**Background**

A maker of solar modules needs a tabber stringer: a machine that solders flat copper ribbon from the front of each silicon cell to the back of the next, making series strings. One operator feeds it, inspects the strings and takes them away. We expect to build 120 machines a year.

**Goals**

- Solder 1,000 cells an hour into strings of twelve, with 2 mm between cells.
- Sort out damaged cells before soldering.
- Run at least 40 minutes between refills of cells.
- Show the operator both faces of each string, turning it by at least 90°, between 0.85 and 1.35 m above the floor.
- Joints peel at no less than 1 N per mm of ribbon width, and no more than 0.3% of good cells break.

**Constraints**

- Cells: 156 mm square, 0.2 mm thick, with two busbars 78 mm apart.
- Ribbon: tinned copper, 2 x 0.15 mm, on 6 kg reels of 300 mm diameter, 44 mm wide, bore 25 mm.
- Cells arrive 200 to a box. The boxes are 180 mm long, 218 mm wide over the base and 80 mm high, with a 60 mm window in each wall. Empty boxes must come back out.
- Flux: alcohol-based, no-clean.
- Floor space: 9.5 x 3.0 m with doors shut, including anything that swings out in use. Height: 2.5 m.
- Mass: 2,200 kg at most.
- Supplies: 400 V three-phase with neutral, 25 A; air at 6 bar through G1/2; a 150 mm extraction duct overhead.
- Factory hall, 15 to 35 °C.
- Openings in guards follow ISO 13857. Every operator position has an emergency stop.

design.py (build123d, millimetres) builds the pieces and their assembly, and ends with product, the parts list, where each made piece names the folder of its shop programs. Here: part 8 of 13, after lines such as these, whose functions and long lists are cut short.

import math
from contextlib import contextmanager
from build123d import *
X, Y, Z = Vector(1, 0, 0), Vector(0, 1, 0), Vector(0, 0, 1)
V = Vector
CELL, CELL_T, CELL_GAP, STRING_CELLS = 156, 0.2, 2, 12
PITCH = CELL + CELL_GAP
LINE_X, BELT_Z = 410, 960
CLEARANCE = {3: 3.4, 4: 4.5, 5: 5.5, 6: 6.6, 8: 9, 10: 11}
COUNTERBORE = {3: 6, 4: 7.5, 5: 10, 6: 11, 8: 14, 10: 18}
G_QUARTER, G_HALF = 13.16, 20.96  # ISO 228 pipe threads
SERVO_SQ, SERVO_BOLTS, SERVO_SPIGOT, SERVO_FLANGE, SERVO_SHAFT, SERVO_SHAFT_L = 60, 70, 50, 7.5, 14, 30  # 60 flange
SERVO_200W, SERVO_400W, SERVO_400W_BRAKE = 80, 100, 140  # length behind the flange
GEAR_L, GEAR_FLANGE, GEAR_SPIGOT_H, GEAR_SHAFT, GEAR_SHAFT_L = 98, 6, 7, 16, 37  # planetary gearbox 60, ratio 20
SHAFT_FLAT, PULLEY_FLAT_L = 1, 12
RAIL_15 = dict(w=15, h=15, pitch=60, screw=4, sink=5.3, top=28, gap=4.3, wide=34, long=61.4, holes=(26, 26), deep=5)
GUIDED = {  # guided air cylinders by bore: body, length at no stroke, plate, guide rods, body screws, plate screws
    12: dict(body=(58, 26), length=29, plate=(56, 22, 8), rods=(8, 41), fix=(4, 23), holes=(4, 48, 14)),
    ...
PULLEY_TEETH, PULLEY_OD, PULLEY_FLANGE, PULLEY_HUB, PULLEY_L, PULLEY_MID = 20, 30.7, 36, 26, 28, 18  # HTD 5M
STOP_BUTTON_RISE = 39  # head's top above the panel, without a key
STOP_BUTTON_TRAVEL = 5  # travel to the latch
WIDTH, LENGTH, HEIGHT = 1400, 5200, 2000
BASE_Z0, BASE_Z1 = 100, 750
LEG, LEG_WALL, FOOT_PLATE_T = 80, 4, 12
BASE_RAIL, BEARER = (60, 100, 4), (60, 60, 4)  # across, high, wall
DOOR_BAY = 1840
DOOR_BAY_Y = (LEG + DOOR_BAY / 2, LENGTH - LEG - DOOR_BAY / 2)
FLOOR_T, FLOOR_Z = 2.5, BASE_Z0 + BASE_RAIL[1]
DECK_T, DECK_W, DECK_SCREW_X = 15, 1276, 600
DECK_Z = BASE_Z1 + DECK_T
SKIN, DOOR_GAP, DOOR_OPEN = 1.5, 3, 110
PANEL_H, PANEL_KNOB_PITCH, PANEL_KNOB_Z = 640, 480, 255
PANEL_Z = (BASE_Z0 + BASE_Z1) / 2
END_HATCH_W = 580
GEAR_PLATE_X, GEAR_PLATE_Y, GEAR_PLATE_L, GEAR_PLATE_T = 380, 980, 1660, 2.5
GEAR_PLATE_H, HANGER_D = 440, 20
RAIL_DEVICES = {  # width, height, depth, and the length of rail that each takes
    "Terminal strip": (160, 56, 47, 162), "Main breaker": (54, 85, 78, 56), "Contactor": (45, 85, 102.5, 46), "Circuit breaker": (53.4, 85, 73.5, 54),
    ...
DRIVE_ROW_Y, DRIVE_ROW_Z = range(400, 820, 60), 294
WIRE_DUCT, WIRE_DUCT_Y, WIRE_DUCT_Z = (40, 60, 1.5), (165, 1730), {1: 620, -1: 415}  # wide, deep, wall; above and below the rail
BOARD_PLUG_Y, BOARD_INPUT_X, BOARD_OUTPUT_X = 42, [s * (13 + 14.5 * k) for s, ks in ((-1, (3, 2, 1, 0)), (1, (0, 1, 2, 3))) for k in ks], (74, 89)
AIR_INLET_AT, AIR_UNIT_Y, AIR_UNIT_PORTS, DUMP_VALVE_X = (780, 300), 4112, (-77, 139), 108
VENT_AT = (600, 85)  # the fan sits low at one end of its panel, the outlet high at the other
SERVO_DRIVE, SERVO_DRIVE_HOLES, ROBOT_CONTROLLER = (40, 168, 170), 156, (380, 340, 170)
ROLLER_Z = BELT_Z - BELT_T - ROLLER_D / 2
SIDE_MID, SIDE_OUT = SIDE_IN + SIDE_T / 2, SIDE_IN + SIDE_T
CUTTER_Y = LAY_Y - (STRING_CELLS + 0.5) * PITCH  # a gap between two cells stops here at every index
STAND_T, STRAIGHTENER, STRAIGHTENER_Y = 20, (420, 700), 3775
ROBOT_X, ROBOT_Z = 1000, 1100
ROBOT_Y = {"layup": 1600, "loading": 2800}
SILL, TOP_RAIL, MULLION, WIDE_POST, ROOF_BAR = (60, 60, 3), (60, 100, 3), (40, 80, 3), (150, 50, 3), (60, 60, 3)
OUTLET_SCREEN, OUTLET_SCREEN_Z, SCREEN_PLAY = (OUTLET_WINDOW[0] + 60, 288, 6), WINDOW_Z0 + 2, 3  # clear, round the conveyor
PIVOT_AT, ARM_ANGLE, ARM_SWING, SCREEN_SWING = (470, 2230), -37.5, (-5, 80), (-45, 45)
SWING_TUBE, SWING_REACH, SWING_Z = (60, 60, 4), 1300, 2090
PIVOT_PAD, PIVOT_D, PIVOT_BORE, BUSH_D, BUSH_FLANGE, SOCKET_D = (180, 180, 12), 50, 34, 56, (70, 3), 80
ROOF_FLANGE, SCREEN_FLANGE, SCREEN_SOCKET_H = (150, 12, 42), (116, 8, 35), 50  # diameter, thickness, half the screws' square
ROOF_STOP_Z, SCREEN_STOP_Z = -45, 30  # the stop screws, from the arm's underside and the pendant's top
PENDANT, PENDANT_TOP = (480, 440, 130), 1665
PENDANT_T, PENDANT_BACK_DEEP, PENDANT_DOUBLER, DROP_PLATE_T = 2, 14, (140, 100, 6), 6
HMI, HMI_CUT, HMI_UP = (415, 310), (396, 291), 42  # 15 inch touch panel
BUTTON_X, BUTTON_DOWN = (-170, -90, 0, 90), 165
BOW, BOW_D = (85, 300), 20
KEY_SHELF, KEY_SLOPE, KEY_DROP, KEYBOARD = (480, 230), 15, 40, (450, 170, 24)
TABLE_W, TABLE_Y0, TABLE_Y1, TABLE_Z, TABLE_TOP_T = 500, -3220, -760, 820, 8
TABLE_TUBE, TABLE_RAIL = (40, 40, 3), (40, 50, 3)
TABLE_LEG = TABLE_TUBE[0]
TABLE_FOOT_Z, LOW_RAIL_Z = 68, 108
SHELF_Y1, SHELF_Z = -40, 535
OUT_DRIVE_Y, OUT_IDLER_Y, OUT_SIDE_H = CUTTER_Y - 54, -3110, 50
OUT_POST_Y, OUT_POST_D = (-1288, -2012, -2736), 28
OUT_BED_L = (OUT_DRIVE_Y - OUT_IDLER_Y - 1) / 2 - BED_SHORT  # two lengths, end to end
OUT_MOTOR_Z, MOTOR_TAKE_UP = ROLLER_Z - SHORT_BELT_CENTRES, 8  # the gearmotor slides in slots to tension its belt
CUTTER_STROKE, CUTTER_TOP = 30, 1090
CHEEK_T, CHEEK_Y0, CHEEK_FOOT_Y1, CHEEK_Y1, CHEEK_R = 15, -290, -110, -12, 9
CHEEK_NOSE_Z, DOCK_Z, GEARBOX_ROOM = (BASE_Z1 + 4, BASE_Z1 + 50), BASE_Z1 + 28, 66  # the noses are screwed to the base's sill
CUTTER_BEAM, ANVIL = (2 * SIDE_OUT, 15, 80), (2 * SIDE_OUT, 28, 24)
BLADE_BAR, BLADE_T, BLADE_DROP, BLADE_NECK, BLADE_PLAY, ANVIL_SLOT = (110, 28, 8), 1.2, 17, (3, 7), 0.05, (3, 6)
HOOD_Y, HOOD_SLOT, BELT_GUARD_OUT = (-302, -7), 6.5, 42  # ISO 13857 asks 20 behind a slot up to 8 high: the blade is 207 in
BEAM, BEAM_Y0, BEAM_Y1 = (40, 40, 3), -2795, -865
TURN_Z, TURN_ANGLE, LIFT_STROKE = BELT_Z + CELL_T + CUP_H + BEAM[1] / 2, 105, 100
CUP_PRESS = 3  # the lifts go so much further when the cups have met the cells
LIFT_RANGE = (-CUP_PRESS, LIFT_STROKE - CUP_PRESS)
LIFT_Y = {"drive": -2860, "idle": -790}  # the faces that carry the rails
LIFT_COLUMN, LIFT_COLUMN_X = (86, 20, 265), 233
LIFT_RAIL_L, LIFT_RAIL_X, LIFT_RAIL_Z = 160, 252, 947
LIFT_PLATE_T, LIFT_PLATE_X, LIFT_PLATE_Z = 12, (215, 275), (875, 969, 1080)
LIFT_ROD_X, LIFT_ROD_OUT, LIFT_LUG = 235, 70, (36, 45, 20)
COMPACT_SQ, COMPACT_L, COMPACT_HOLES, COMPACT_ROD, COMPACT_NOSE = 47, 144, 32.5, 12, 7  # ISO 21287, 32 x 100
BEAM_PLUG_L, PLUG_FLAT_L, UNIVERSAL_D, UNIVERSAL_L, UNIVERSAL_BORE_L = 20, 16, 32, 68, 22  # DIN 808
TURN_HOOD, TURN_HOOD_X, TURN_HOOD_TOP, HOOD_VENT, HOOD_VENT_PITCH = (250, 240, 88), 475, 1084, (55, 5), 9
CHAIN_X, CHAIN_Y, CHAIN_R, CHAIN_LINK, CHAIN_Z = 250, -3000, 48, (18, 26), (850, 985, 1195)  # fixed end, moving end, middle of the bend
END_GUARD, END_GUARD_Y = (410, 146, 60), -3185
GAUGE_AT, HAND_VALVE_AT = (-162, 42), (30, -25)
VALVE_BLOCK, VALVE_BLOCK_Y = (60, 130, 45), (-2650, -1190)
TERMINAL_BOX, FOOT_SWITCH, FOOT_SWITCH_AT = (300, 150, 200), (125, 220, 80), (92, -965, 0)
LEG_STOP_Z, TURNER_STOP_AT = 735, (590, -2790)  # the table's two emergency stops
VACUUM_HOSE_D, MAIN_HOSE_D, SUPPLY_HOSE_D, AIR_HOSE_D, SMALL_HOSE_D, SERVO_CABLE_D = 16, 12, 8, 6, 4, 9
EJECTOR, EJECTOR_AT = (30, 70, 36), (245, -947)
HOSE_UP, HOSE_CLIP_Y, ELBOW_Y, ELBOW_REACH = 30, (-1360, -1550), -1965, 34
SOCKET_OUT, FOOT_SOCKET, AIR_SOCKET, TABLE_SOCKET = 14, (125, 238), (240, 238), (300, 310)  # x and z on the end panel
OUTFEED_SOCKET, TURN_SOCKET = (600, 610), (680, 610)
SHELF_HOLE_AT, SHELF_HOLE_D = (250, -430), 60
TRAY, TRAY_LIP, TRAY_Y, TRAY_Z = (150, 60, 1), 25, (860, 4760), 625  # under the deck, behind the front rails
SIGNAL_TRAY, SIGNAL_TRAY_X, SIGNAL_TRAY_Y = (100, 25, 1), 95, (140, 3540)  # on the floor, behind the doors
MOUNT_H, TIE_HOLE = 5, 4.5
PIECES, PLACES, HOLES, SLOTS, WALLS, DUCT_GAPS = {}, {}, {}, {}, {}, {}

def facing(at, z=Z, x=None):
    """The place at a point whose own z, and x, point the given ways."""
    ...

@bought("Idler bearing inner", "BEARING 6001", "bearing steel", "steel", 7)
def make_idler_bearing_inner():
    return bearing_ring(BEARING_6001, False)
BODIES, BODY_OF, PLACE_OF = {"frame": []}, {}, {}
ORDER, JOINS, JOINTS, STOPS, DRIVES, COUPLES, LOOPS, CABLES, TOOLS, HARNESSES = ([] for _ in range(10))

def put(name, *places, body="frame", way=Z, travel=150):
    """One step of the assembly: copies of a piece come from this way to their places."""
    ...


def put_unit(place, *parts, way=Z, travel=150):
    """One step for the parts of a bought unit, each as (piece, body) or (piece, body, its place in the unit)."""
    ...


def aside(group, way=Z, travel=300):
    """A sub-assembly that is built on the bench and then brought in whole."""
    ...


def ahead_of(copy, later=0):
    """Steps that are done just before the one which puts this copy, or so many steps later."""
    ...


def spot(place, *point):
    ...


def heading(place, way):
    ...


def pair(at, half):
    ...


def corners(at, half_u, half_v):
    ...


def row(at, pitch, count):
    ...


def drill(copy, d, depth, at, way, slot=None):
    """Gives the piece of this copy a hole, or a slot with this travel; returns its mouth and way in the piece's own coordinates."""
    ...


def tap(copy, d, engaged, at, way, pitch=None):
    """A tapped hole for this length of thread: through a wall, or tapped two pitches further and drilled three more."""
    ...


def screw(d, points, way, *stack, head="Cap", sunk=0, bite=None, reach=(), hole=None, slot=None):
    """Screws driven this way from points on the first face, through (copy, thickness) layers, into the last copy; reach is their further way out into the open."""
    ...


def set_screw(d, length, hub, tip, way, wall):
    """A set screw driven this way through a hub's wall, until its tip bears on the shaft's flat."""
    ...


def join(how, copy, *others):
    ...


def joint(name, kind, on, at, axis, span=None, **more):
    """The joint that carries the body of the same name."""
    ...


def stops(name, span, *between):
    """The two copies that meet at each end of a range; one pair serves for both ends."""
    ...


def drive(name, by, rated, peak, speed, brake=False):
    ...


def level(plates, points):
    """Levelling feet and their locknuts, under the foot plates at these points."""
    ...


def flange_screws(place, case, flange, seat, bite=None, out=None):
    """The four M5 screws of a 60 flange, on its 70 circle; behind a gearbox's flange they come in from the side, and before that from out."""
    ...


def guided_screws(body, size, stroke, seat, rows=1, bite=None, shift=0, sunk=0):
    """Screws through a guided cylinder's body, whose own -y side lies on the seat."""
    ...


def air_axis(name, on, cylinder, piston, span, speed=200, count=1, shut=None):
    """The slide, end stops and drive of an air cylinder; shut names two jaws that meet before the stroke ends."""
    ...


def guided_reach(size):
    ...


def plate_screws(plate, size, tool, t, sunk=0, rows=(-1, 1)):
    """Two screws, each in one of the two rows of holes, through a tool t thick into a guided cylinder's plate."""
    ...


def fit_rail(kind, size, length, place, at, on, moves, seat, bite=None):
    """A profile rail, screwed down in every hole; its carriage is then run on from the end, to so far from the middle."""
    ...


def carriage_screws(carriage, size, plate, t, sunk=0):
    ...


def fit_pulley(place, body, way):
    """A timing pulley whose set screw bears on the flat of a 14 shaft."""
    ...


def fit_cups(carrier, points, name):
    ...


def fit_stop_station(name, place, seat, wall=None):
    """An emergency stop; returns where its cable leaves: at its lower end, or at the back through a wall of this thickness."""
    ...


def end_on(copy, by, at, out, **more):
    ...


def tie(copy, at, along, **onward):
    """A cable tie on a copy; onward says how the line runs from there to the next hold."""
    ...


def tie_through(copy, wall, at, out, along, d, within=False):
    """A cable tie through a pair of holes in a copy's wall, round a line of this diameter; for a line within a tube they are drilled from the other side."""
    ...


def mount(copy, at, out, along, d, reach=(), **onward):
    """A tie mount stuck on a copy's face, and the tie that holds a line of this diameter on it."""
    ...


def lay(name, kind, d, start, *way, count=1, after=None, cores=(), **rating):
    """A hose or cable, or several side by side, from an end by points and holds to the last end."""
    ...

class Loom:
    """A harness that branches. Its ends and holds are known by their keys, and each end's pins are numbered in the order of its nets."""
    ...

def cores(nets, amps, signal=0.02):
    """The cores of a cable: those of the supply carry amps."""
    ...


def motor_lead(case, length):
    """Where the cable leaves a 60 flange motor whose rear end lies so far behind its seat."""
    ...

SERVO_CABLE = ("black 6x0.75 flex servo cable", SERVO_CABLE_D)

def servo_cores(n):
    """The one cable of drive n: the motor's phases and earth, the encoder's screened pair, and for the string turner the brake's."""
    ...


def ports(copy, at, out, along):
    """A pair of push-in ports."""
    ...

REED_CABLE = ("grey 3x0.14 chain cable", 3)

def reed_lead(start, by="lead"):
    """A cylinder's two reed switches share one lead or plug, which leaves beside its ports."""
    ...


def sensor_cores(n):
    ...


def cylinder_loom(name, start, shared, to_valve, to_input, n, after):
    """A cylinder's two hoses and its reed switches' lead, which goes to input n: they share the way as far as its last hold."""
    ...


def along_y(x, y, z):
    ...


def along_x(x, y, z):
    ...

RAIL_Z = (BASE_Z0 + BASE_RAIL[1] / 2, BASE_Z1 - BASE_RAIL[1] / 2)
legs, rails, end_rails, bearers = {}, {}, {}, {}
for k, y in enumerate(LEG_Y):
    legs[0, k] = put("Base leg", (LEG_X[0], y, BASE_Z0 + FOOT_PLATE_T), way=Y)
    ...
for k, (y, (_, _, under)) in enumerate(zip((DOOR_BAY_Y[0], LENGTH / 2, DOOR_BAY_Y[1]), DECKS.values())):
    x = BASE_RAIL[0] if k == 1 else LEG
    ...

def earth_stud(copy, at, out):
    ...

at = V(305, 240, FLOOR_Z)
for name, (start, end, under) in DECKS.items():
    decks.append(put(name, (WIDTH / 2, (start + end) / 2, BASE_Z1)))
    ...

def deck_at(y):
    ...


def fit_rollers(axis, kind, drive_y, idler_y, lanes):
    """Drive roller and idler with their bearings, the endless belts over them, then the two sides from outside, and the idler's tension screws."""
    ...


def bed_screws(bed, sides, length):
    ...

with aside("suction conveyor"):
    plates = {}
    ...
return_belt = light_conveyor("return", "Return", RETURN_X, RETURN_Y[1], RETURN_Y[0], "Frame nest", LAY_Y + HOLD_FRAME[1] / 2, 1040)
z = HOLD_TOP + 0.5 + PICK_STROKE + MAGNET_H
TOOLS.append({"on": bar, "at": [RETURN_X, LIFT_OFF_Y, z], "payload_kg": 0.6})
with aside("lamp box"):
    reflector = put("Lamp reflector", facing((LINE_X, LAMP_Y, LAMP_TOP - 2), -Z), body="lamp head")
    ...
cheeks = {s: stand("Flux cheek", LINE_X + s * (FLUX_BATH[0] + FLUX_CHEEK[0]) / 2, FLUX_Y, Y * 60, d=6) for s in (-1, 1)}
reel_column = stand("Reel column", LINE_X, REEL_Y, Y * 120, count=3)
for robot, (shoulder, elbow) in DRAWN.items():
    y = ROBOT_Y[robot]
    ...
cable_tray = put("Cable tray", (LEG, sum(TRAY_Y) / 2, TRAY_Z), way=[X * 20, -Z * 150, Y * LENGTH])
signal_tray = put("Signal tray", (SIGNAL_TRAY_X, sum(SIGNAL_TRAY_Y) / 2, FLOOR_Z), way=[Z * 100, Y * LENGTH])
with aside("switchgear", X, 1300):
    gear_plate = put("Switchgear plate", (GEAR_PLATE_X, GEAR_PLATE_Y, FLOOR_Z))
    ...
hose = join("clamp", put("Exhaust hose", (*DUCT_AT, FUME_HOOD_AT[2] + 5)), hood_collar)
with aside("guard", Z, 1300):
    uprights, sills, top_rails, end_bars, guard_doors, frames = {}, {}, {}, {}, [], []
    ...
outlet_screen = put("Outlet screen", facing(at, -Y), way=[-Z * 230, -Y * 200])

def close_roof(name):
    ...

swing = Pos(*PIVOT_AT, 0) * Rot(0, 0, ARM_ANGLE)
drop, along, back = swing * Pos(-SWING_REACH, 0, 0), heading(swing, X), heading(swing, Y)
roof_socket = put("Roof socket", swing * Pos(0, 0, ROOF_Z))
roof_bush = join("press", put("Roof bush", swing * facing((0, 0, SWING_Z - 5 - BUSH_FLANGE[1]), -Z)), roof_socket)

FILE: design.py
def stop_screw(socket, bush, at):
    """A cap screw, seated on a spot face of the socket, whose tip runs in the pivot's slot."""
    PIECES.setdefault("Cap screw M8x16", {"bought": "ISO4762 M8x16"})
    drill(socket, COUNTERBORE[8], 3, at + back * SOCKET_D / 2, -back)
    tap(socket, 8, 8, at + back * (SOCKET_D / 2 - 3), -back)
    drill(bush, CLEARANCE[8], 7, at + back * (BUSH_D / 2 + 1), -back)
    return put("Cap screw M8x16", facing(at + back * (SOCKET_D / 2 - 3), back), body=BODY_OF[socket], way=back, travel=30)


with aside("swing arm"):
    hub = drop * Pos(0, 0, PENDANT_TOP)
    screen_socket = put("Screen socket", hub, body="screen")
    screen_bush = join("press", put("Screen bush", hub * Pos(0, 0, 9), body="screen", way=-Z), screen_socket)
    screen_pivot = put("Screen pivot", hub, body="pendant arm", way=-Z)
    plate = join("weld", put("Drop tube plate", hub * Pos(0, 0, SCREEN_SOCKET_H + 10), body="pendant arm"), screen_pivot)
    elbow = spot(drop, 0, 0, SWING_Z + SWING_TUBE[0] / 2)
    tube = join("weld", put("Drop tube", facing(elbow, -Z, along), body="pendant arm"), plate)
    arm = join("weld", put("Swing arm", facing(elbow, along, -Z), body="pendant arm"), tube)
    drill(arm, PIVOT_BORE, SWING_TUBE[2], (*PIVOT_AT, SWING_Z), Z)
    roof_pivot = join("weld", put("Roof pivot", swing * Pos(0, 0, SWING_Z), body="pendant arm", way=-Z), arm)
    stops("screen", SCREEN_SWING, (stop_screw(screen_socket, screen_bush, spot(hub, 0, 0, SCREEN_STOP_Z)), screen_pivot))
stops("pendant arm", ARM_SWING, (roof_pivot, stop_screw(roof_socket, roof_bush, spot(swing, 0, 0, SWING_Z + ROOF_STOP_Z))))
joint("pendant arm", "hinge", "frame", spot(swing, 0, 0, SWING_Z + ROOF_STOP_Z), Z, ARM_SWING)  # both swivels stand plumb, and stay by the friction of their loaded bushes
joint("screen", "hinge", "pendant arm", spot(hub, 0, 0, SCREEN_STOP_Z), Z, SCREEN_SWING)
with aside("pendant", -Z):
    face = drop * facing((0, -PENDANT[2] / 2, PENDANT_TOP - PENDANT[1] / 2), Y, X)
    case = put("Pendant case", face, body="screen")
    doubler = join("weld", put("Pendant doubler", hub * Pos(0, 0, -2 - PENDANT_DOUBLER[2]), body="screen", way=back), case)
    drill(case, PIVOT_BORE + 6, 2, hub.position, -Z)
    drill(doubler, PIVOT_BORE + 6, PENDANT_DOUBLER[2], hub.position - Z * 2, -Z)
    for s in (-1, 1):
        at = spot(face, s * PENDANT[0] / 2, 10, 92)
        handle = put("Pendant handle", facing(at, Z, along * s), body="screen", way=along * s)
        screw(6, pair(at - along * 2 * s, Z * BOW[1] / 2), along * s, (case, 2), handle)
    panel = join("glue", *put_unit(face * Pos(0, -HMI_UP, 0), ("Touch panel", "screen"), ("Touch panel screen", "screen"), way=-back))  # it comes with its glass bonded in
    screw(4, corners(spot(face, 0, -HMI_UP, 2), along * (HMI[0] / 2 - 4.5), Z * 110), -back, (case, 2), panel, head="Button", bite=4)
    for x in BUTTON_X[:-1]:
        put("Push button", face * Pos(x, BUTTON_DOWN, 0), body="screen", way=-back)
        put("Panel nut", face * Pos(x, BUTTON_DOWN, 2), body="screen", way=back)
    place = face * facing((BUTTON_X[-1], BUTTON_DOWN, 0), -Z)
    stop_button = put_unit(place, ("Stop button body", "screen"), ("Stop button head", "stop button"), way=-back)
    put("Stop button nut", place, body="screen", way=back)
    put("Stop button contacts", place, body="screen", way=back)
    joint("stop button", "slide", "screen", spot(place, 0, 0, STOP_BUTTON_RISE), back, (0, STOP_BUTTON_TRAVEL), holds_by=stop_button)
    under = drop * Pos(0, -PENDANT[2] / 2, PENDANT_TOP - PENDANT[1])
    key_shelf = put("Keyboard shelf", under, body="screen", way=-Z)
    screw(4, row(spot(under, 0, 40, -2), along * 190, 3), Z, (key_shelf, 2), case, head="Button", bite=6)
    drill(case, 20, 2, spot(under, 150, 92, 0), Z)
    place = under * Pos(0, 0, -KEY_DROP) * Rot(KEY_SLOPE, 0, 0) * Pos(0, -KEY_SHELF[1] / 2, 0)
    screw(4, pair(spot(place, 0, 0, -2), along * 170), heading(place, Z), (key_shelf, 2), put("Keyboard", place, body="screen", way=[Z * 20, -back * 250]), head="Button", bite=6)
pendant_screws = screw(5, corners(spot(hub, 0, 0, SCREEN_FLANGE[1]), along * SCREEN_FLANGE[2], back * SCREEN_FLANGE[2]), -Z, (screen_socket, SCREEN_FLANGE[1]), (case, 2), doubler, bite=6)
cover = put("Pendant back", face * facing((0, 0, PENDANT[2]), -Z, X), body="screen", way=back)
for s in (-1, 1):
    screw(4, pair(spot(face, s * PENDANT[0] / 2, 0, PENDANT[2] - 8.5), Z * 185), along * -s, (case, 2), cover, head="Button", bite=4)


# ---- Outer table: welded and coated, fitted out, then levelled to the belt line
with aside("outer table", -Y, 400):
    TABLE_X = (LINE_X - (TABLE_W - TABLE_LEG) / 2, LINE_X + (TABLE_W - TABLE_LEG) / 2)
    top_z, shelf_z, inside = TABLE_Z - TABLE_TOP_T - TABLE_RAIL[1] / 2, SHELF_Z - TABLE_TOP_T - TABLE_LEG / 2, TABLE_X[0] + TABLE_LEG / 2
    table_legs, table_points, behind, top_rails, shelf_rails = [], [], ([], []), [], []
    for k, y in enumerate((TABLE_Y0 + TABLE_LEG / 2, TABLE_Y1 - TABLE_LEG / 2, SHELF_Y1 - TABLE_LEG / 2)):
        name, z = ("Table leg", TABLE_FOOT_Z + FOOT_PLATE_T) if k < 2 else ("Shelf leg", LOW_RAIL_Z - TABLE_LEG / 2)
        first = put(name, (TABLE_X[0], y, z), way=Y)
        across = [put("Table cross rail", along_x(inside, y, at), way=X) for at in (LOW_RAIL_Z, shelf_z)[:1 + (k > 0)]]
        across += [put("Table end rail", along_x(inside, y, top_z), way=X)] if k < 2 else []
        for x, leg, run in zip(TABLE_X, (first, put(name, (TABLE_X[1], y, z), way=X)), behind):
            join("weld", leg, *across, *run)
            if k == 0:
                place = along_y(x, y + TABLE_LEG / 2, top_z) if x < LINE_X else facing((x, TABLE_Y1 - TABLE_LEG, top_z), -Y, -X)  # the holes for the ties face inward
                run[:] = put("Table low rail", along_y(x, y + TABLE_LEG / 2, LOW_RAIL_Z), way=Y), put("Table top rail", place, way=Y)
                top_rails.append(run[1])
            if k == 1:  # the lower shelf rail lies with its tapped holes down, as drains
                run[:] = put("Shelf rail", facing((x, TABLE_Y1, LOW_RAIL_Z), Y, -X), along_y(x, TABLE_Y1, shelf_z), way=Y)
                shelf_rails.append(run[1])
            if k < 2:
                table_legs.append(join("weld", leg, *run))
                table_points.append(V(x, y, TABLE_FOOT_Z))
    table_plates = put("Table foot plate", *table_points, way=-Z, travel=20)
    for plate, leg in zip(table_plates, table_legs):
        join("weld", plate, leg)
    table_stud = earth_stud(across[0], (470, SHELF_Y1 - TABLE_LEG / 2, LOW_RAIL_Z - TABLE_LEG / 2), -Z)
    level(table_plates, table_points)
    shelf = put("Shelf plate", (LINE_X, (SHELF_Y1 + TABLE_Y1) / 2 + 1, SHELF_Z - TABLE_TOP_T))
    table = put("Table top", (LINE_X, (TABLE_Y0 + TABLE_Y1) / 2, TABLE_Z - TABLE_TOP_T))
    for x, top_rail, shelf_rail in zip(TABLE_X, top_rails, shelf_rails):
        screw(6, row((x, (TABLE_Y0 + TABLE_Y1) / 2, TABLE_Z), Y * 770, 4), -Z, (table, TABLE_TOP_T), top_rail, head="Button", bite=8, hole=8)
        screw(6, pair((x, (SHELF_Y1 + TABLE_Y1 - TABLE_LEG) / 2, SHELF_Z), Y * 280), -Z, (shelf, TABLE_TOP_T), shelf_rail, head="Button", bite=8)
    at = V(LINE_X - 20, TABLE_Y1 + 20 + TERMINAL_BOX[1] / 2, SHELF_Z)
    terminal_box = put("Table terminal box", at, way=Y)
    screw(6, pair(at + Z * 3, X * (TERMINAL_BOX[0] / 2 + 10)), -Z, (terminal_box, 3), shelf, bite=9)

    # Outfeed conveyor
    posts = {(s, y): put("Outfeed post", (LINE_X + s * SIDE_MID, y, TABLE_Z)) for s in (-1, 1) for y in OUT_POST_Y}
    with aside("outfeed conveyor"):
        middle = V(LINE_X, (OUT_DRIVE_Y + OUT_IDLER_Y) / 2, ROLLER_Z)
        beds = put("Outfeed bed", *pair(middle, Y * (OUT_BED_L + 1) / 2))
        roller, _, sides = fit_rollers("outfeed", "Outfeed", OUT_DRIVE_Y, OUT_IDLER_Y, {0: "Outfeed belt"})
        for bed in beds:
            bed_screws(bed, sides, OUT_BED_L)
    for (s, y), post in posts.items():
        screw(8, [(LINE_X + s * SIDE_MID, y, ROLLER_Z + OUT_SIDE_H / 2)], -Z, (sides[s], OUT_SIDE_H), (post, ROLLER_Z - OUT_SIDE_H / 2 - TABLE_Z), table, sunk=8.5, bite=10)

    # String cutter; its cheeks carry the conveyor's end and its drive
    anvil = put("Cutter anvil", (LINE_X, CUTTER_Y, BELT_Z - 1 - ANVIL[2]))
    beam_y = CUTTER_Y - GUIDED[20]["body"][1] / 2 - CUTTER_BEAM[1] / 2
    cutter_beam = put("Cutter beam", (LINE_X, beam_y, CUTTER_TOP - CUTTER_BEAM[2]))
    cheeks = {}
    for s, name in ((-1, "Cutter front cheek"), (1, "Cutter rear cheek")):
        x = LINE_X + s * (SIDE_OUT + CHEEK_T)
        cheeks[s] = put(name, (x - s * CHEEK_T / 2, 0, SHELF_Z), way=[X * s * 60, Z * 10, X * s * 100])
        screw(6, pair((x - s * CHEEK_T / 2, (CHEEK_Y0 + CHEEK_FOOT_Y1) / 2, SHELF_Z - TABLE_TOP_T), Y * 65), Z, (shelf, TABLE_TOP_T), cheeks[s])
        screw(6, pair((x, OUT_DRIVE_Y - 45, ROLLER_Z), Z * 14), X * -s, (cheeks[s], CHEEK_T), sides[s], bite=10)
        screw(5, pair((x, CUTTER_Y, BELT_Z - 16), Y * 7), X * -s, (cheeks[s], CHEEK_T), anvil)
        screw(6, pair((x, beam_y, CUTTER_TOP - CUTTER_BEAM[2] / 2), Z * 25), X * -s, (cheeks[s], CHEEK_T), cutter_beam)
    z = BELT_Z - 4 + CUTTER_STROKE + BLADE_DROP + BLADE_BAR[2]
    with aside("cutter slide", Y):
        cylinder = put_unit(facing((LINE_X, CUTTER_Y, z + guided_reach(20)), -Z, -X), ("Cylinder 20x30 body", "frame"), ("Cylinder 20x30 plate", "string cutter"))
        plate_screws(cylinder[1], 20, put("Cutter blade", (LINE_X, CUTTER_Y, z - BLADE_BAR[2]), body="string cutter", way=-Z), BLADE_BAR[2])
    guided_screws(cylinder[0], 20, CUTTER_STROKE, cutter_beam)  # the anvil is then set to the lowered blade with a feeler gauge
    air_axis("string cutter", "frame", cylinder, 20, (0, CUTTER_STROKE))
    place = facing((LINE_X - SIDE_OUT, OUT_DRIVE_Y, OUT_MOTOR_Z), -X, Y)
    with aside("outfeed drive", X, 60):
        outfeed_motor = put_unit(place, ("Outfeed gearmotor case", "frame"), ("Outfeed gearmotor shaft", "outfeed drive"))
        low_pulley = fit_pulley(place * Pos(0, 0, 8), "outfeed drive", -X)
    drill(cheeks[-1], SERVO_SPIGOT + 0.2, CHEEK_T, spot(place, 0, 0, CHEEK_T), X, Z * MOTOR_TAKE_UP)
    half = SERVO_BOLTS / 2 / math.sqrt(2)
    screw(5, corners(spot(place, 0, 0, CHEEK_T), Y * half, Z * half), X, (cheeks[-1], CHEEK_T), outfeed_motor[0], slot=Z * MOTOR_TAKE_UP)
    high_pulley = fit_pulley(along_x(LINE_X - SIDE_OUT - 8 - 2 * PULLEY_MID, OUT_DRIVE_Y, ROLLER_Z), "outfeed belt", -X)
    belt = put("Short timing belt", facing((LINE_X - SIDE_OUT - 8 - PULLEY_MID, OUT_DRIVE_Y, (ROLLER_Z + OUT_MOTOR_Z) / 2), X, Z), way="wound")
    joint("outfeed drive", "hinge", "frame", place.position, X)
    COUPLES.insert(0, {"follows": "outfeed belt", "drive": "outfeed drive", "between": [high_pulley, low_pulley], "belt": belt})
    drive("outfeed drive", outfeed_motor, 4.8, 14.4, 2250)
    y, z = sum(HOOD_Y) / 2, (BELT_Z + HOOD_SLOT + SHELF_Z) / 2
    guard = put("Outfeed belt guard", along_x(LINE_X - SIDE_OUT - CHEEK_T - BELT_GUARD_OUT, 0, z), way=[-X * 30, Z * 10, -X * 120])
    screw(4, pair((LINE_X - SIDE_OUT - CHEEK_T / 2, CHEEK_Y0 - SKIN, z), Z * 130), Y, (guard, SKIN), cheeks[-1], head="Button")
    hood = put("Cutter hood", facing((LINE_X, y, CUTTER_TOP + SKIN), -Z))
    for s, cheek in cheeks.items():
        screw(5, [(LINE_X + s * (SIDE_OUT + CHEEK_T / 2), y - 20, CUTTER_TOP + SKIN)], -Z, (hood, SKIN), cheek, head="Button")

    # String turner: a lift at each end of the cup beam, which hangs in a universal joint and a spherical bearing, so that the lifts need not keep step.
    # They are lowered at 0.5 bar: with its weight, the heavier one presses with about 120 N
    lifts = {}
    with aside("string turner", Z, 400):
        beam = put("Cup beam", along_y(LINE_X, BEAM_Y0, TURN_Z), body="string turn")
        join("weld", put("Beam drive plug", facing((LINE_X, BEAM_Y0, TURN_Z), -Y, Z), body="string turn", way=-Y), beam)
        join("weld", put("Beam idle plug", facing((LINE_X, BEAM_Y1, TURN_Z), Y), body="string turn", way=Y), beam)
        fit_cups(beam, row((LINE_X, (BEAM_Y0 + BEAM_Y1) / 2, TURN_Z - BEAM[1] / 2), Y * PITCH, STRING_CELLS), "Bellows cup")
        universal = put("Universal joint", facing((LINE_X, BEAM_Y0 - BEAM_PLUG_L - 1, TURN_Z), -Y, Z), body="string turn", way=-Y)
        for end, y in LIFT_Y.items():
            body, face = "string lift" if end == "drive" else "idle lift", y - RAIL_15["top"] - LIFT_PLATE_T
            rod_top = V(LIFT_ROD_X, y - LIFT_ROD_OUT, TABLE_Z + COMPACT_L + COMPACT_NOSE + CUP_PRESS)
            with aside(f"{end} end lift", -Y if end == "drive" else Y, 100):
                column = put("Lift column", (LIFT_COLUMN_X, y + LIFT_COLUMN[1] / 2, TABLE_Z))
                _, carriage = fit_rail("Lift", RAIL_15, LIFT_RAIL_L, facing((LIFT_RAIL_X, y, LIFT_RAIL_Z), -Y, Z), -sum(LIFT_RANGE) / 2, "frame", body, column)
                plate = put(f"{end.title()} lift plate", (LINE_X, face, TURN_Z), body=body, way=-Y)
                carriage_screws(carriage, RAIL_15, plate, LIFT_PLATE_T)
                lug = put("Lift lug", (LIFT_ROD_X, face - LIFT_LUG[1] / 2, rod_top.Z), body=body, way=-Y)
                screw(5, pair((LIFT_ROD_X, face - LIFT_LUG[1], rod_top.Z + LIFT_LUG[2] / 2), X * 11.5), Y, (lug, LIFT_LUG[1]), plate, sunk=5.5)
                cylinder = put_unit((LIFT_ROD_X, rod_top.Y, TABLE_Z), ("Lift cylinder body", "frame"), ("Lift cylinder rod", body, Pos(0, 0, CUP_PRESS)), way=-Y)
                screw(8, [rod_top + Z * LIFT_LUG[2]], -Z, (lug, LIFT_LUG[2]), cylinder[1], bite=12)
                if end == "drive":
                    place = facing((LINE_X, face, TURN_Z), Y, Z)
                    turn_motor = put_unit(place, ("Turn gearmotor case", body, Rot(0, 0, 180)), ("Turn gearmotor shaft", "string turn"), way=-Y)
                    flange_screws(place, turn_motor[0], GEAR_FLANGE, plate, out=Z * 200)
                else:
                    join("press", put("Spherical bearing", facing((LINE_X, face, TURN_Z), Y), body=body, way=-Y, travel=20), plate)
            air_axis(body, "frame", cylinder, 32, LIFT_RANGE, 150)
            lifts[end] = column, cylinder[0], plate
        for along in (12, UNIVERSAL_L - 12):
            set_screw(6, 12, universal, spot(PLACE_OF[universal], GEAR_SHAFT / 2 - SHAFT_FLAT, 0, along), -Z, (UNIVERSAL_D - GEAR_SHAFT) / 2 + SHAFT_FLAT)
    for end, (column, cylinder, _) in lifts.items():
        under = [("Table end rail-2", TABLE_RAIL[1])] * (end == "idle") + [(table, TABLE_TOP_T)]
        screw(8, pair((LIFT_COLUMN_X + 4, LIFT_Y[end] + LIFT_COLUMN[1] / 2, TABLE_Z - sum(t for _, t in under)), X * 24), Z, *under, column)
        screw(6, pair((LIFT_ROD_X, LIFT_Y[end] - LIFT_ROD_OUT, TABLE_Z - TABLE_TOP_T), (X + Y) * COMPACT_HOLES / 2), Z, (table, TABLE_TOP_T), cylinder)
        at = V(LIFT_COLUMN_X - LIFT_COLUMN[0] / 2, LIFT_Y[end], TABLE_Z + LIFT_COLUMN[2] / 2)
        screw(4, pair(at + V(-SKIN, LIFT_COLUMN[1] / 2, 0), Z * 90), X, (put("Lift cover", at, travel=300), SKIN), column, head="Button")
    joint("string turn", "hinge", "string lift", V(LINE_X, BEAM_Y0, TURN_Z), Y, (0, TURN_ANGLE), after={"string lift": LIFT_RANGE[1]})
    LOOPS.append({"between": ["string turn", "idle lift"], "at": V(LINE_X, LIFT_Y["idle"] - RAIL_15["top"] - 8, TURN_Z), "axis": Y})
    drive("string turn", turn_motor, 24, 71, 180, brake=True)
    TOOLS.append({"on": beam, "at": [LINE_X, (BEAM_Y0 + BEAM_Y1) / 2, TURN_Z - BEAM[1] / 2], "payload_kg": 0.3})
    face = LIFT_Y["drive"] - RAIL_15["top"] - LIFT_PLATE_T
    hood = put("Turn drive hood", facing((TURN_HOOD_X, face - TURN_HOOD[1] / 2, TURN_HOOD_TOP), -Z), body="string lift")
    screw(4, row((TURN_HOOD_X - 15, face + LIFT_PLATE_T, TURN_HOOD_TOP - 18), X * 85, 3), -Y, (lifts["drive"][2], LIFT_PLATE_T), hood, bite=4)
    y = CHAIN_Y + CHAIN_LINK[0] / 2
    bracket = put("Chain foot bracket", (CHAIN_X, y, TABLE_Z))
    screw(5, pair((CHAIN_X, y + 20, TABLE_Z + 3), X * 9), -Z, (bracket, 3), table, bite=8)
    chain = put("Lift drag chain", facing((CHAIN_X, y, CHAIN_Z[0]), -Y, Z), way=-X)
    screw(4, pair((CHAIN_X, y - 2.5, CHAIN_Z[0] + 15), Z * 7), Y, (chain, 2.5), bracket, head="Button", bite=4)
    at = V(TURN_HOOD_X - TURN_HOOD[0] / 2, y - 2 * CHAIN_R - CHAIN_LINK[0] - 1, CHAIN_Z[1] + 30)
    screw(4, pair(at + V(-2, -17, 0), Z * 10), X, (put("Chain carrier", at, body="string lift", way=-Y), 2), hood, head="Button", bite=4)

    # End guard with the cups' gauge and release valve; valve blocks for the two lifts
    place = along_y(LINE_X, END_GUARD_Y, TABLE_Z + END_GUARD[1] / 2)
    with aside("end guard", -Y):
        guard = put("End guard", place)
        for (x, z), parts in ((GAUGE_AT, ("Vacuum gauge", "Vacuum gauge dial")), (HAND_VALVE_AT, ("Release valve body", "Release valve lever"))):
            put_unit(place * Pos(x, -z, 0) * Rot(0, 0, -62), *[(part, "frame") for part in parts], way=-Y)
            put("Panel nut", place * Pos(x, -z, SKIN), way=Y)
        join("glue", "Vacuum gauge dial-1", "Vacuum gauge-1")  # it comes with its window bonded in
    for s in (-1, 1):
        screw(5, [(LINE_X + s * 70, END_GUARD_Y + 40, TABLE_Z + SKIN)], -Z, (guard, SKIN), table, bite=9)
    valve_blocks = put("Table valve block", *[(LIFT_ROD_X - 5, y, TABLE_Z) for y in VALVE_BLOCK_Y])
    for valves in valve_blocks:
        screw(4, pair(spot(PLACE_OF[valves], 0, 0, 18), Y * (VALVE_BLOCK[1] / 2 - 10)), -Z, (valves, 18), table, sunk=10)
    turner_stop = fit_stop_station("turner stop", facing((*TURNER_STOP_AT, TABLE_Z)), table, TABLE_TOP_T)
    cutter_stop = fit_stop_station("cutter stop", facing((TABLE_X[0], TABLE_Y1, LEG_STOP_Z), Y, -X), table_legs[2])
for cheek in cheeks.values():  # the cutter is screwed to the base, so that its blade keeps its place between two cells
    at = V(PLACE_OF[cheek].position.X, SILL[2], DOCK_Z)
    drill("Outlet sill-1", 16, SILL[2], at + Y * (SILL[0] - SILL[2]), -Y)  # the screw's head and key pass the sill's inner wall
    screw(8, [at], -Y, ("Outlet sill-1", SILL[2]), cheek, bite=17, reach=[Y * 100, Z * 860, X * (130 - at.X), Y * 4700, Z * 500])
close_roof("End roof")
foot_switch = put_unit(FOOT_SWITCH_AT, ("Foot switch", "frame"), ("Foot switch pedal", "frame"), way=-X)


# ---- Base panels
def close_bay(name, middle, inward, behind, pitch, count, head, reach=PANEL_KNOB_Z):
    across = Z.cross(inward)
    panel = put(name, facing(V(*middle, PANEL_Z) - inward * SKIN, inward, across), way=-inward, travel=25)
    if name == "Socket panel":
        for socket, (x, z) in (("Foot switch socket", FOOT_SOCKET), ("Air bulkhead", AIR_SOCKET), ("Table socket", TABLE_SOCKET), ("Table socket", OUTFEED_SOCKET), ("Table socket", TURN_SOCKET)):
            drill(panel, 22.3, SKIN, (x, -SKIN, z), Y)
            put(socket, along_y(x, -SKIN, z), way=-Y, travel=16)
            put("Panel nut", along_y(x, 0, z), way=Y)
    if name == "End panel":
        at = V(AIR_INLET_AT[0], LENGTH + SKIN, AIR_INLET_AT[1])
        drill(panel, 22.3, SKIN, at, -Y)
        put("Air inlet", facing(at, -Y), way=Y, travel=16)
        put("Panel nut", facing(at - Y * SKIN, -Y), way=-Y)
    if name == "Vent panel":
        for vent, s in (("Cabinet filter fan", 1), ("Cabinet outlet filter", -1)):
            join("snap", put(vent, PLACE_OF[panel] * Pos(s * VENT_AT[0], -s * VENT_AT[1], 0) * Rot(0, 180, 0), way=-inward, travel=110), panel)
    for rail, s in zip(behind, (-1, 1)):
        screw(6, row(V(*middle, PANEL_Z + s * reach) - inward * SKIN, across * pitch, count), inward, (panel, SKIN), rail, head=head, bite=11)


for k, y, s in ((0, 0, 1), (3, LENGTH, -1)):
    w = WIDTH - 2 * LEG - END_HATCH_W
    close_bay("End panel" if k else "Socket panel", (WIDTH / 2 - s * END_HATCH_W / 2, y), Y * s, end_rails[k], w - 70, 2, "Button", PANEL_Z - RAIL_Z[0])
    close_bay("End hatch", (WIDTH / 2 + s * w / 2, y), Y * s, end_rails[k], END_HATCH_W - 70, 2, "Knob", PANEL_Z - RAIL_Z[0])
close_bay("Middle panel", (0, LENGTH / 2), X, rails[0, 1], PANEL_KNOB_PITCH, 3, "Knob")
close_bay("Middle panel", (WIDTH, LENGTH / 2), -X, rails[1, 1], PANEL_KNOB_PITCH, 3, "Knob")
close_bay("Rear panel", (WIDTH, DOOR_BAY_Y[1]), -X, rails[1, 2], 0.6 * DOOR_BAY, 2, "Knob")
close_bay("Vent panel", (WIDTH, DOOR_BAY_Y[0]), -X, rails[1, 0], DOOR_BAY / 2 - 120, 3, "Button")  # it takes a tool to reach the switchgear

# ---- Hoses and cables
# On the outer table: vacuum to the cup beam
ejector = put("Cup ejector", (*EJECTOR_AT, TABLE_Z))
screw(4, pair((*EJECTOR_AT, TABLE_Z + 6), Y * (EJECTOR[1] / 2 - 6)), -Z, (ejector, 6), table, bite=10)
z = TURN_Z + BEAM[1] / 2
hose_clips = []
for y in HOSE_CLIP_Y:
    clip = put("Hose clip", (LINE_X, y, z), body="string turn")
    screw(4, [(LINE_X + 13.7, y, z + 5)], -Z, (clip, 5), beam, bite=5)
    hose_clips.append(({"by": clip, "at": V(LINE_X, y, z + HOSE_UP), "along": -Y}, {}))
tap(beam, G_QUARTER, 7, (LINE_X, ELBOW_Y, z), -Z)
lay("Cup vacuum hose", "black PU hose", VACUUM_HOSE_D, end_on(ejector, "fitting", (*EJECTOR_AT, TABLE_Z + EJECTOR[2]), Z), V(250, -945, 1090), V(310, -1050, 1210), V(390, -1230, 1110), *hose_clips,
    end_on(put("Beam elbow", (LINE_X, ELBOW_Y, z), body="string turn"), "fitting", (LINE_X, ELBOW_Y + ELBOW_REACH, z + HOSE_UP), Y))

# Air: from the end panel to the two valve blocks, and from these to the lifts, the ejector and the cutter
valve_x, valve_top, port_x, under = LIFT_ROD_X - 5, TABLE_Z + VALVE_BLOCK[2], LIFT_ROD_X - COMPACT_SQ / 2, TABLE_X[0] + TABLE_LEG / 2 + 5
y = TABLE_Y1 - TABLE_LEG - 5
lay("Table air hose", "blue PU hose", SUPPLY_HOSE_D, end_on("Air bulkhead-1", "fitting", (AIR_SOCKET[0], -SKIN - SOCKET_OUT, AIR_SOCKET[1]), -Y),
    V(215, -250, 140), tie("Shelf rail-1", (under, -450, LOW_RAIL_Z + 8), -Y), V(215, -740, 145), V(210, -805, 190), *[tie(table_legs[2], (TABLE_X[0] + 12, y, high), Z) for high in (280, 680)],
    V(220, -860, 765), V(valve_x, -1130, 765), end_on(valve_blocks[1], "fitting", (valve_x, VALVE_BLOCK_Y[1] + 15, TABLE_Z), -Z))
loom = Loom("Table valve loom")
link_ties = [loom.hold(tie_through(top_rails[0], TABLE_RAIL[2], (under - 5, y, 780), X, -Y, 11)) for y in (-1400, -1900, -2400)]
loom.run(*link_ties)
for n, (valves, y, s) in enumerate(zip(valve_blocks, VALVE_BLOCK_Y, (1, -1))):
    loom.run(loom.end(f"P{n}", end_on(valves, "fitting", (valve_x, y + 15 * s, TABLE_Z), -Z)), link_ties[n - 1])
    loom.run(loom.end(f"X{n}", end_on(valves, "M8 4", (valve_x + 16, y, TABLE_Z), -Z)), V(valve_x + 10, y + 70 * s, 745), link_ties[n - 1])
loom.cable("blue PU hose", SUPPLY_HOSE_D, "P0", "P1")
VALVE_BUS = ("grey 4x0.25 flex cable", 4.8)
loom.cable(*VALVE_BUS, "X0", "X1", cores("+24V4 0V BUSA BUSB", 0.3))
lay("Table valve cable", *VALVE_BUS, end_on(terminal_box, "M12 4", spot(PLACE_OF[terminal_box], -110, 0, TERMINAL_BOX[2] - 2), Z), V(280, -715, 815), V(280, -752, 760), V(275, -820, 735), V(valve_x, -1100, 740),
    end_on(valve_blocks[1], "M8 4", (valve_x - 16, VALVE_BLOCK_Y[1], TABLE_Z), -Z), cores=cores("+24V4 0V BUSA BUSB", 0.6))
for (end, (_, cylinder, _)), valves, y, s in zip(lifts.items(), valve_blocks, VALVE_BLOCK_Y, (-1, 1)):
    drill(table, 50, TABLE_TOP_T, (valve_x, y, TABLE_Z), -Z)
    port_y = LIFT_Y[end] - LIFT_ROD_OUT - 10 * s
    for way, x, high in (("up", valve_x - 18, 15), ("down", valve_x + 18, COMPACT_L - 15)):
        lay(f"{end.title()} lift {way} hose", "blue PU hose", AIR_HOSE_D, end_on(valves, "fitting", (x, y - 28 * s, valve_top), Z),
            V(x - 15, y + 35 * s, valve_top + 50 + high / 8), V(port_x - 42, port_y - 70 * s, TABLE_Z + high), end_on(cylinder, "fitting", (port_x, port_y, TABLE_Z + high), -X), after=valves)
    lay(f"{end.title()} lift reed cable", *REED_CABLE, end_on(cylinder, "lead", (port_x + COMPACT_SQ, port_y, TABLE_Z + 8), X), V(305, port_y - 70 * s, TABLE_Z + 3),
        end_on(valves, "M8 3", (valve_x + VALVE_BLOCK[0] / 2, y + 50 * s, TABLE_Z + 10), X, keyed="label"), cores=sensor_cores(end[0].upper()), after=valves)
lay("Ejector hose", "blue PU hose", AIR_HOSE_D, end_on(valve_blocks[1], "fitting", (valve_x + 15, VALVE_BLOCK_Y[1] + 40, TABLE_Z + 32), Y),
    end_on(ejector, "fitting", (EJECTOR_AT[0], EJECTOR_AT[1] - EJECTOR[1] / 2 + 13, TABLE_Z + 17), -Y))
at = V(LINE_X + SIDE_OUT, CUTTER_Y, CUTTER_TOP - 35)
drill(cheeks[1], 24, CHEEK_T, at + X * CHEEK_T, -X)
cylinder_loom("Cutter loom", ports("Cylinder 20x30 body-3", (LINE_X + GUIDED[20]["body"][0] / 2, CUTTER_Y, CUTTER_TOP - 30), X, -Z),
              [at, at + V(40, -30, -20), V(578, -220, 945), *[mount(sides[1], (LINE_X + SIDE_OUT, y, ROLLER_Z), X, -Y, 2 * SMALL_HOSE_D) for y in (-420, -700)]],
              [V(570, -950, 860), V(480, -1120, 830), ports(valve_blocks[1], (valve_x + VALVE_BLOCK[0] / 2, VALVE_BLOCK_Y[1], TABLE_Z + 32), X, Y)],
              [V(555, -950, 850), V(470, -1100, 825), end_on(valve_blocks[1], "M8 3", (valve_x + VALVE_BLOCK[0] / 2, VALVE_BLOCK_Y[1] + 30, TABLE_Z + 10), X, keyed="label")], "C", "Outfeed belt guard-1")

# The cups' vacuum also reaches the release valve and the gauge in the end guard
valve_place, x = PLACE_OF["Release valve body-1"], LINE_X + HAND_VALVE_AT[0]
for point in (EJECTOR_AT, (x, END_GUARD_Y + 90)):
    drill(table, 24, TABLE_TOP_T, (*point, TABLE_Z), -Z)
lay("Release hose", "black PU hose", AIR_HOSE_D, end_on(ejector, "fitting", (*EJECTOR_AT, TABLE_Z), -Z),
    *[tie_through(top_rails[1], TABLE_RAIL[2], (TABLE_X[1] - TABLE_LEG / 2, y, 798), -X, -Y, AIR_HOSE_D) for y in (-1750, -2450)],
    V(x, END_GUARD_Y + 160, 770), V(x, END_GUARD_Y + 90, TABLE_Z), end_on("Release valve body-1", "fitting", spot(valve_place, 0, 0, 30), Y))
at = spot(PLACE_OF["Vacuum gauge-1"], 0, 0, 14)
lay("Gauge hose", "black PU hose", SMALL_HOSE_D, end_on("Release valve body-1", "fitting", spot(valve_place, 0, 0, 23) - X * 11, -X), at + V(40, 35, -65), at + V(0, 42, -30), end_on("Vacuum gauge-1", "fitting", at, Y))

# Current: each motor has its own socket in the end panel, and 24 V, stop circuit and fieldbus go to the terminal box; the foot switch
box_back = TABLE_Y1 + 20 + TERMINAL_BOX[1]
drill(shelf, SHELF_HOLE_D, TABLE_TOP_T, (*SHELF_HOLE_AT, SHELF_Z), -Z)
TABLE_NETS, STOP_CABLE = "+24V4 0V ES12 ES22 ES14 ES24", ("yellow 4x0.25 flex cable", 4.8)
lay("Table cable", "black 10x0.5 hybrid cable", 11, end_on("Table socket-1", "M23", (TABLE_SOCKET[0], -SKIN - SOCKET_OUT, TABLE_SOCKET[1]), -Y, keyed="coding"),
    V(270, -260, 410), V(*SHELF_HOLE_AT, SHELF_Z - 4), end_on(terminal_box, "M23", (270, box_back, SHELF_Z + 55), Y), cores=cores(f"{TABLE_NETS} TX+ TX- RX+ RX-", 1))
lay("Cutter stop cable", *STOP_CABLE, cutter_stop, V(182, -725, 620), end_on(terminal_box, "M12 4", spot(PLACE_OF[terminal_box], 2 - TERMINAL_BOX[0] / 2, 45, 50), -X, exit=-Y, keyed="label"),
    cores=cores("ES12 ES13 ES22 ES23", 0))
lay("Turner stop cable", *STOP_CABLE, turner_stop, V(600, -2760, 745),
    *[tie_through(top_rails[1], TABLE_RAIL[2], (TABLE_X[1], y, TABLE_Z - TABLE_TOP_T - TABLE_RAIL[1]), -Z, Y, STOP_CABLE[1]) for y in (-2600, -2070, -1530, -1050)],
    V(560, -830, 745), V(540, -752, 755), V(520, -715, 815), end_on(terminal_box, "M12 4", spot(PLACE_OF[terminal_box], 110, 0, TERMINAL_BOX[2] - 2), Z, keyed="label"),
    cores=cores("ES13 ES14 ES23 ES24", 0))


def motor_plug(n, at):
    return end_on(f"Table socket-{n}", "M23", (at[0], -SKIN - SOCKET_OUT, at[1]), -Y, keyed="coding", fitted_in_place=True)


lay("Outfeed motor cable", *SERVO_CABLE, end_on(outfeed_motor[0], "lead", spot(PLACE_OF[outfeed_motor[0]], -171, -SERVO_SQ / 2 - 9, -71), Z),
    V(360, -325, 770), V(420, -330, 810), V(480, -335, 760), V(565, -335, 665), V(600, -230, 612), motor_plug(2, OUTFEED_SOCKET), cores=servo_cores(2))
y = CHAIN_Y + CHAIN_LINK[0] / 2
lead = motor_lead(turn_motor[0], GEAR_L + SERVO_400W_BRAKE)
drill("Turn drive hood-1", 20, 30, lead["at"], -X)
drill(table, 24, TABLE_TOP_T, (CHAIN_X, CHAIN_Y - 4, TABLE_Z), -Z)

lay("Turn motor cable", "black 8x0.34 chain servo cable", 6, motor_plug(3, TURN_SOCKET), tie_through(shelf, TABLE_TOP_T, (TABLE_X[1] - TABLE_LEG, -450, SHELF_Z), Z, -Y, 6), V(595, -620, 660), V(600, -790, 735),
    *[tie_through(top_rails[1], TABLE_RAIL[2], (TABLE_X[1] - TABLE_LEG / 2, y, 780), -X, -Y, 6) for y in (-1000, -1600, -2200, -2750)], V(450, -2980, 770), V(290, CHAIN_Y, 765),
    mount(bracket, (CHAIN_X, y, CHAIN_Z[0] - 10), -Y, Z, 6, chain=True), V(CHAIN_X, CHAIN_Y - CHAIN_R, CHAIN_Z[2] + CHAIN_R),
    mount("Chain carrier-1", (CHAIN_X, y - 2 * CHAIN_R - CHAIN_LINK[0] - 1, CHAIN_Z[1] - LIFT_STROKE - 10), Y, Z, 6),
    V(CHAIN_X - 4, -3070, 840), mount("Chain carrier-1", (CHAIN_X - 16, -3040, CHAIN_Z[1] - 50), X, Z, 6), V(285, -3062, 1002), lead, cores=servo_cores(3))
lay("Foot switch cable", "black PUR cable", 8, end_on(foot_switch[0], "lead", V(FOOT_SWITCH_AT) + V(0, FOOT_SWITCH[1] / 2, 20), Y), V(95, -690, 5), V(-14, -548, 5), V(-17, -300, 5), V(92, -200, 5),
    V(215, -190, 5), V(150, -130, 50), V(125, -125, 170), end_on("Foot switch socket-1", "M12 4", (FOOT_SOCKET[0], -SKIN - SOCKET_OUT, FOOT_SOCKET[1]), -Y), amps=0.1)


# In the enclosure: each line drops through the deck and has its own lane in the tray; they are laid before the guard goes on
def through_deck(x, y, d=30):
    drill(deck_at(y), d, DECK_T, (x, y, DECK_Z), -Z)
    return V(x, y, DECK_Z + 25), V(x, y, BASE_Z1 - 25)


def in_tray(lane, d, start, end):
    x, z, way = LEG + 14 + 10 * lane, TRAY_Z + TRAY[2] + d / 2 + 0.3, Y * math.copysign(1, end - start)
    return tie(cable_tray, (x, start, z), way, **{"in": cable_tray}), tie(cable_tray, (x, end, z), way)


def over_lip(y):
    return V(LEG + TRAY[0], y, TRAY_Z + TRAY_LIP + 15)


def at_drive(n):
    return V(140, DRIVE_ROW_Y[n - 1], DRIVE_ROW_Z + 110), drive_front(n, "ferrule", 40)


def drive_front(n, by, up, aside=0):
    return end_on(f"Servo drive-{n}", by, (GEAR_PLATE_X - SERVO_DRIVE[2], DRIVE_ROW_Y[n - 1] + aside, DRIVE_ROW_Z + up), -X, row=Z)


def front(device, aside, up, by="ferrule", **more):
    """An entry or a socket in the front of a device on the rail."""
    deep = RAIL_DEVICES[device.rpartition("-")[0]][2]
    return end_on(device, by, spot(PLACE_OF[device], -aside, up, deep - 5), -X, **{"row": Y, **({"pitch": 5.2} if by == "ferrule" else {}), **more})


def over_plate(end, d, plug=5):
    """From behind the switchgear plate: tied on its top flange, over the upper duct, and down into a device's front."""
    x, y, z = end["at"]
    reach, top = x - plug - 4.5 * d - 8, FLOOR_Z + GEAR_PLATE_H + d / 2 + 0.3
    for point in pair((GEAR_PLATE_X + 26, y, FLOOR_Z + GEAR_PLATE_H), Y * 4.5):
        drill(gear_plate, TIE_HOLE, GEAR_PLATE_T, point, -Z)
    return tie(gear_plate, (GEAR_PLATE_X + 26, y, top), -X), V(min(GEAR_PLATE_X - WIRE_DUCT[1], reach + 45), y, top + 3), V(reach, y, z + 50), end


MAINS_STRIP, LOAD_STRIP, FUSE_STRIP, SAFETY, PLC, MODULE = "Terminal strip-1", "Terminal strip-2", "Fuse terminal strip-1", "Safety relay-1", "Controller-1", "Input output module-1"


def board_plug(ref, **more):
    return {"board": board, "ref": ref, "keyed": "label", "fitted_in_place": True, **more}


def before_board(x, y, out=70):
    return spot(PLACE_OF[board], x, y, out)


def in_signal_tray(lane, d, start, end):
    x, z, way = SIGNAL_TRAY_X + 22 + 10 * lane, FLOOR_Z + SIGNAL_TRAY[2] + d / 2 + 0.3, Y * math.copysign(1, end - start)
    return tie(signal_tray, (x, start, z), way, **{"in": signal_tray}), tie(signal_tray, (x, end, z), way)


def board_input(n):
    """The way into one of the board's sixteen sensor plugs: the first eight stand along its lower edge."""
    return before_board(BOARD_INPUT_X[(n - 1) % 8], BOARD_PLUG_Y * (1 if n > 8 else -1)), board_plug(f"J{n}")


def inner_mount(*where):
    with ahead_of(hose):
        return mount(*where)


def under_bearer(x, y, along, d):
    return tie_through(bearers[y], BEARER[2], (x, y, BASE_Z1 - BEARER[1]), -Z, along, d)


def along_bearer(y, d, *xs):
    """Ties in a deck bearer's side, which hold a line on its way to the front."""
    return [tie_through(bearers[y], BEARER[2], (x, y - BEARER[0] / 2, BASE_Z1 - BEARER[1] + 18), -Y, -X, d) for x in xs]


def to_valve(valve, lane, enters):
    """Along the tray to a valve of the terminal."""
    y = PLACE_OF["Valve terminal-1"].position.Y + 19 * (valve - 6.5)
    return *in_tray(lane, 7, enters, y - (220 if valve < 6 else 150)), *[V(LEG + 130, y - 95, TRAY_Z + 28)] * (lane == 12), over_lip(y - 60), V(270, y, 560), ports("Valve terminal-1", (GEAR_PLATE_X - 62, y, 500), -X, Z)


def from_tray(n, y):
    """Over the tray's lip and down to an input of the board."""
    return over_lip(y), V(255, board_input(n)[0].Y, 520), *board_input(n)


REEDS = {}


def air_line(name, valve, lane, start, *way, enters):
    """Two hoses from a cylinder to its valve; the lead of its reed switches takes the same way to the tray."""
    lay(f"{name} hoses", "blue PU hose", SMALL_HOSE_D, start, *way, *to_valve(valve, lane, enters), count=2, after=hose)
    REEDS[name] = {**reed_lead(start, "M8 3"), "keyed": "label"}, *way


lead = motor_lead(belt_motor[0], GEAR_L + SERVO_400W)
at = V(lead["at"].X, 0, OUTLET_SCREEN_Z + 33)
drill(outlet_screen, 20, OUTLET_SCREEN[2], at - Y * OUTLET_SCREEN[2], Y)
lay("Belt motor cable", *SERVO_CABLE, lead, at, *through_deck(at.X, 125), V(560, 110, 600), V(200, 120, 520), *at_drive(1), cores=servo_cores(1), after=outlet_screen)
lay("Leading motor cable", *SERVO_CABLE, motor_lead("Puller motor case-1", SERVO_200W), *through_deck(110, 1560), *in_tray(0, SERVO_CABLE_D, 1400, 900), *at_drive(4), cores=servo_cores(4), after=hose)
lay("Trailing motor cable", *SERVO_CABLE, motor_lead("Puller motor case-2", SERVO_200W), *through_deck(150, 2520), *in_tray(1, SERVO_CABLE_D, 2350, 900), *at_drive(5), cores=servo_cores(5), after=hose)
lay("Lower reel cable", *SERVO_CABLE, motor_lead("Reel gearmotor case-2", GEAR_L + SERVO_200W), *through_deck(180, 4400), *in_tray(2, SERVO_CABLE_D, 4150, 900), *at_drive(6), cores=servo_cores(6), after=hose)
lay("Upper reel cable", *SERVO_CABLE, motor_lead("Reel gearmotor case-1", GEAR_L + SERVO_200W), V(500, 4690, 1300), mount(reel_column, (LINE_X + STAND_T / 2, 4690, 1190), X, -Z, SERVO_CABLE_D),
    *through_deck(LINE_X + 20, 4760), over_lip(4640), *in_tray(3, SERVO_CABLE_D, 4450, 900), *at_drive(7), cores=servo_cores(7), after=hose)
for n, y in enumerate(ROBOT_Y.values(), 1):
    at = spot(PLACE_OF[f"Robot controller-{n}"], 130, ROBOT_CONTROLLER[1] / 2, 90)
    lay(f"Robot {n} cable", "black robot cable", 14, end_on(f"Robot base-{n}", "lead", (ROBOT_X + 150, y, ROBOT_Z + 30), X), *through_deck(1250, y, 40), V(1270, y - 150, 300), V(1270, at.Y + 250, 250),
        end_on(f"Robot controller-{n}", "M23", at, Y), amps=6, after=hose)
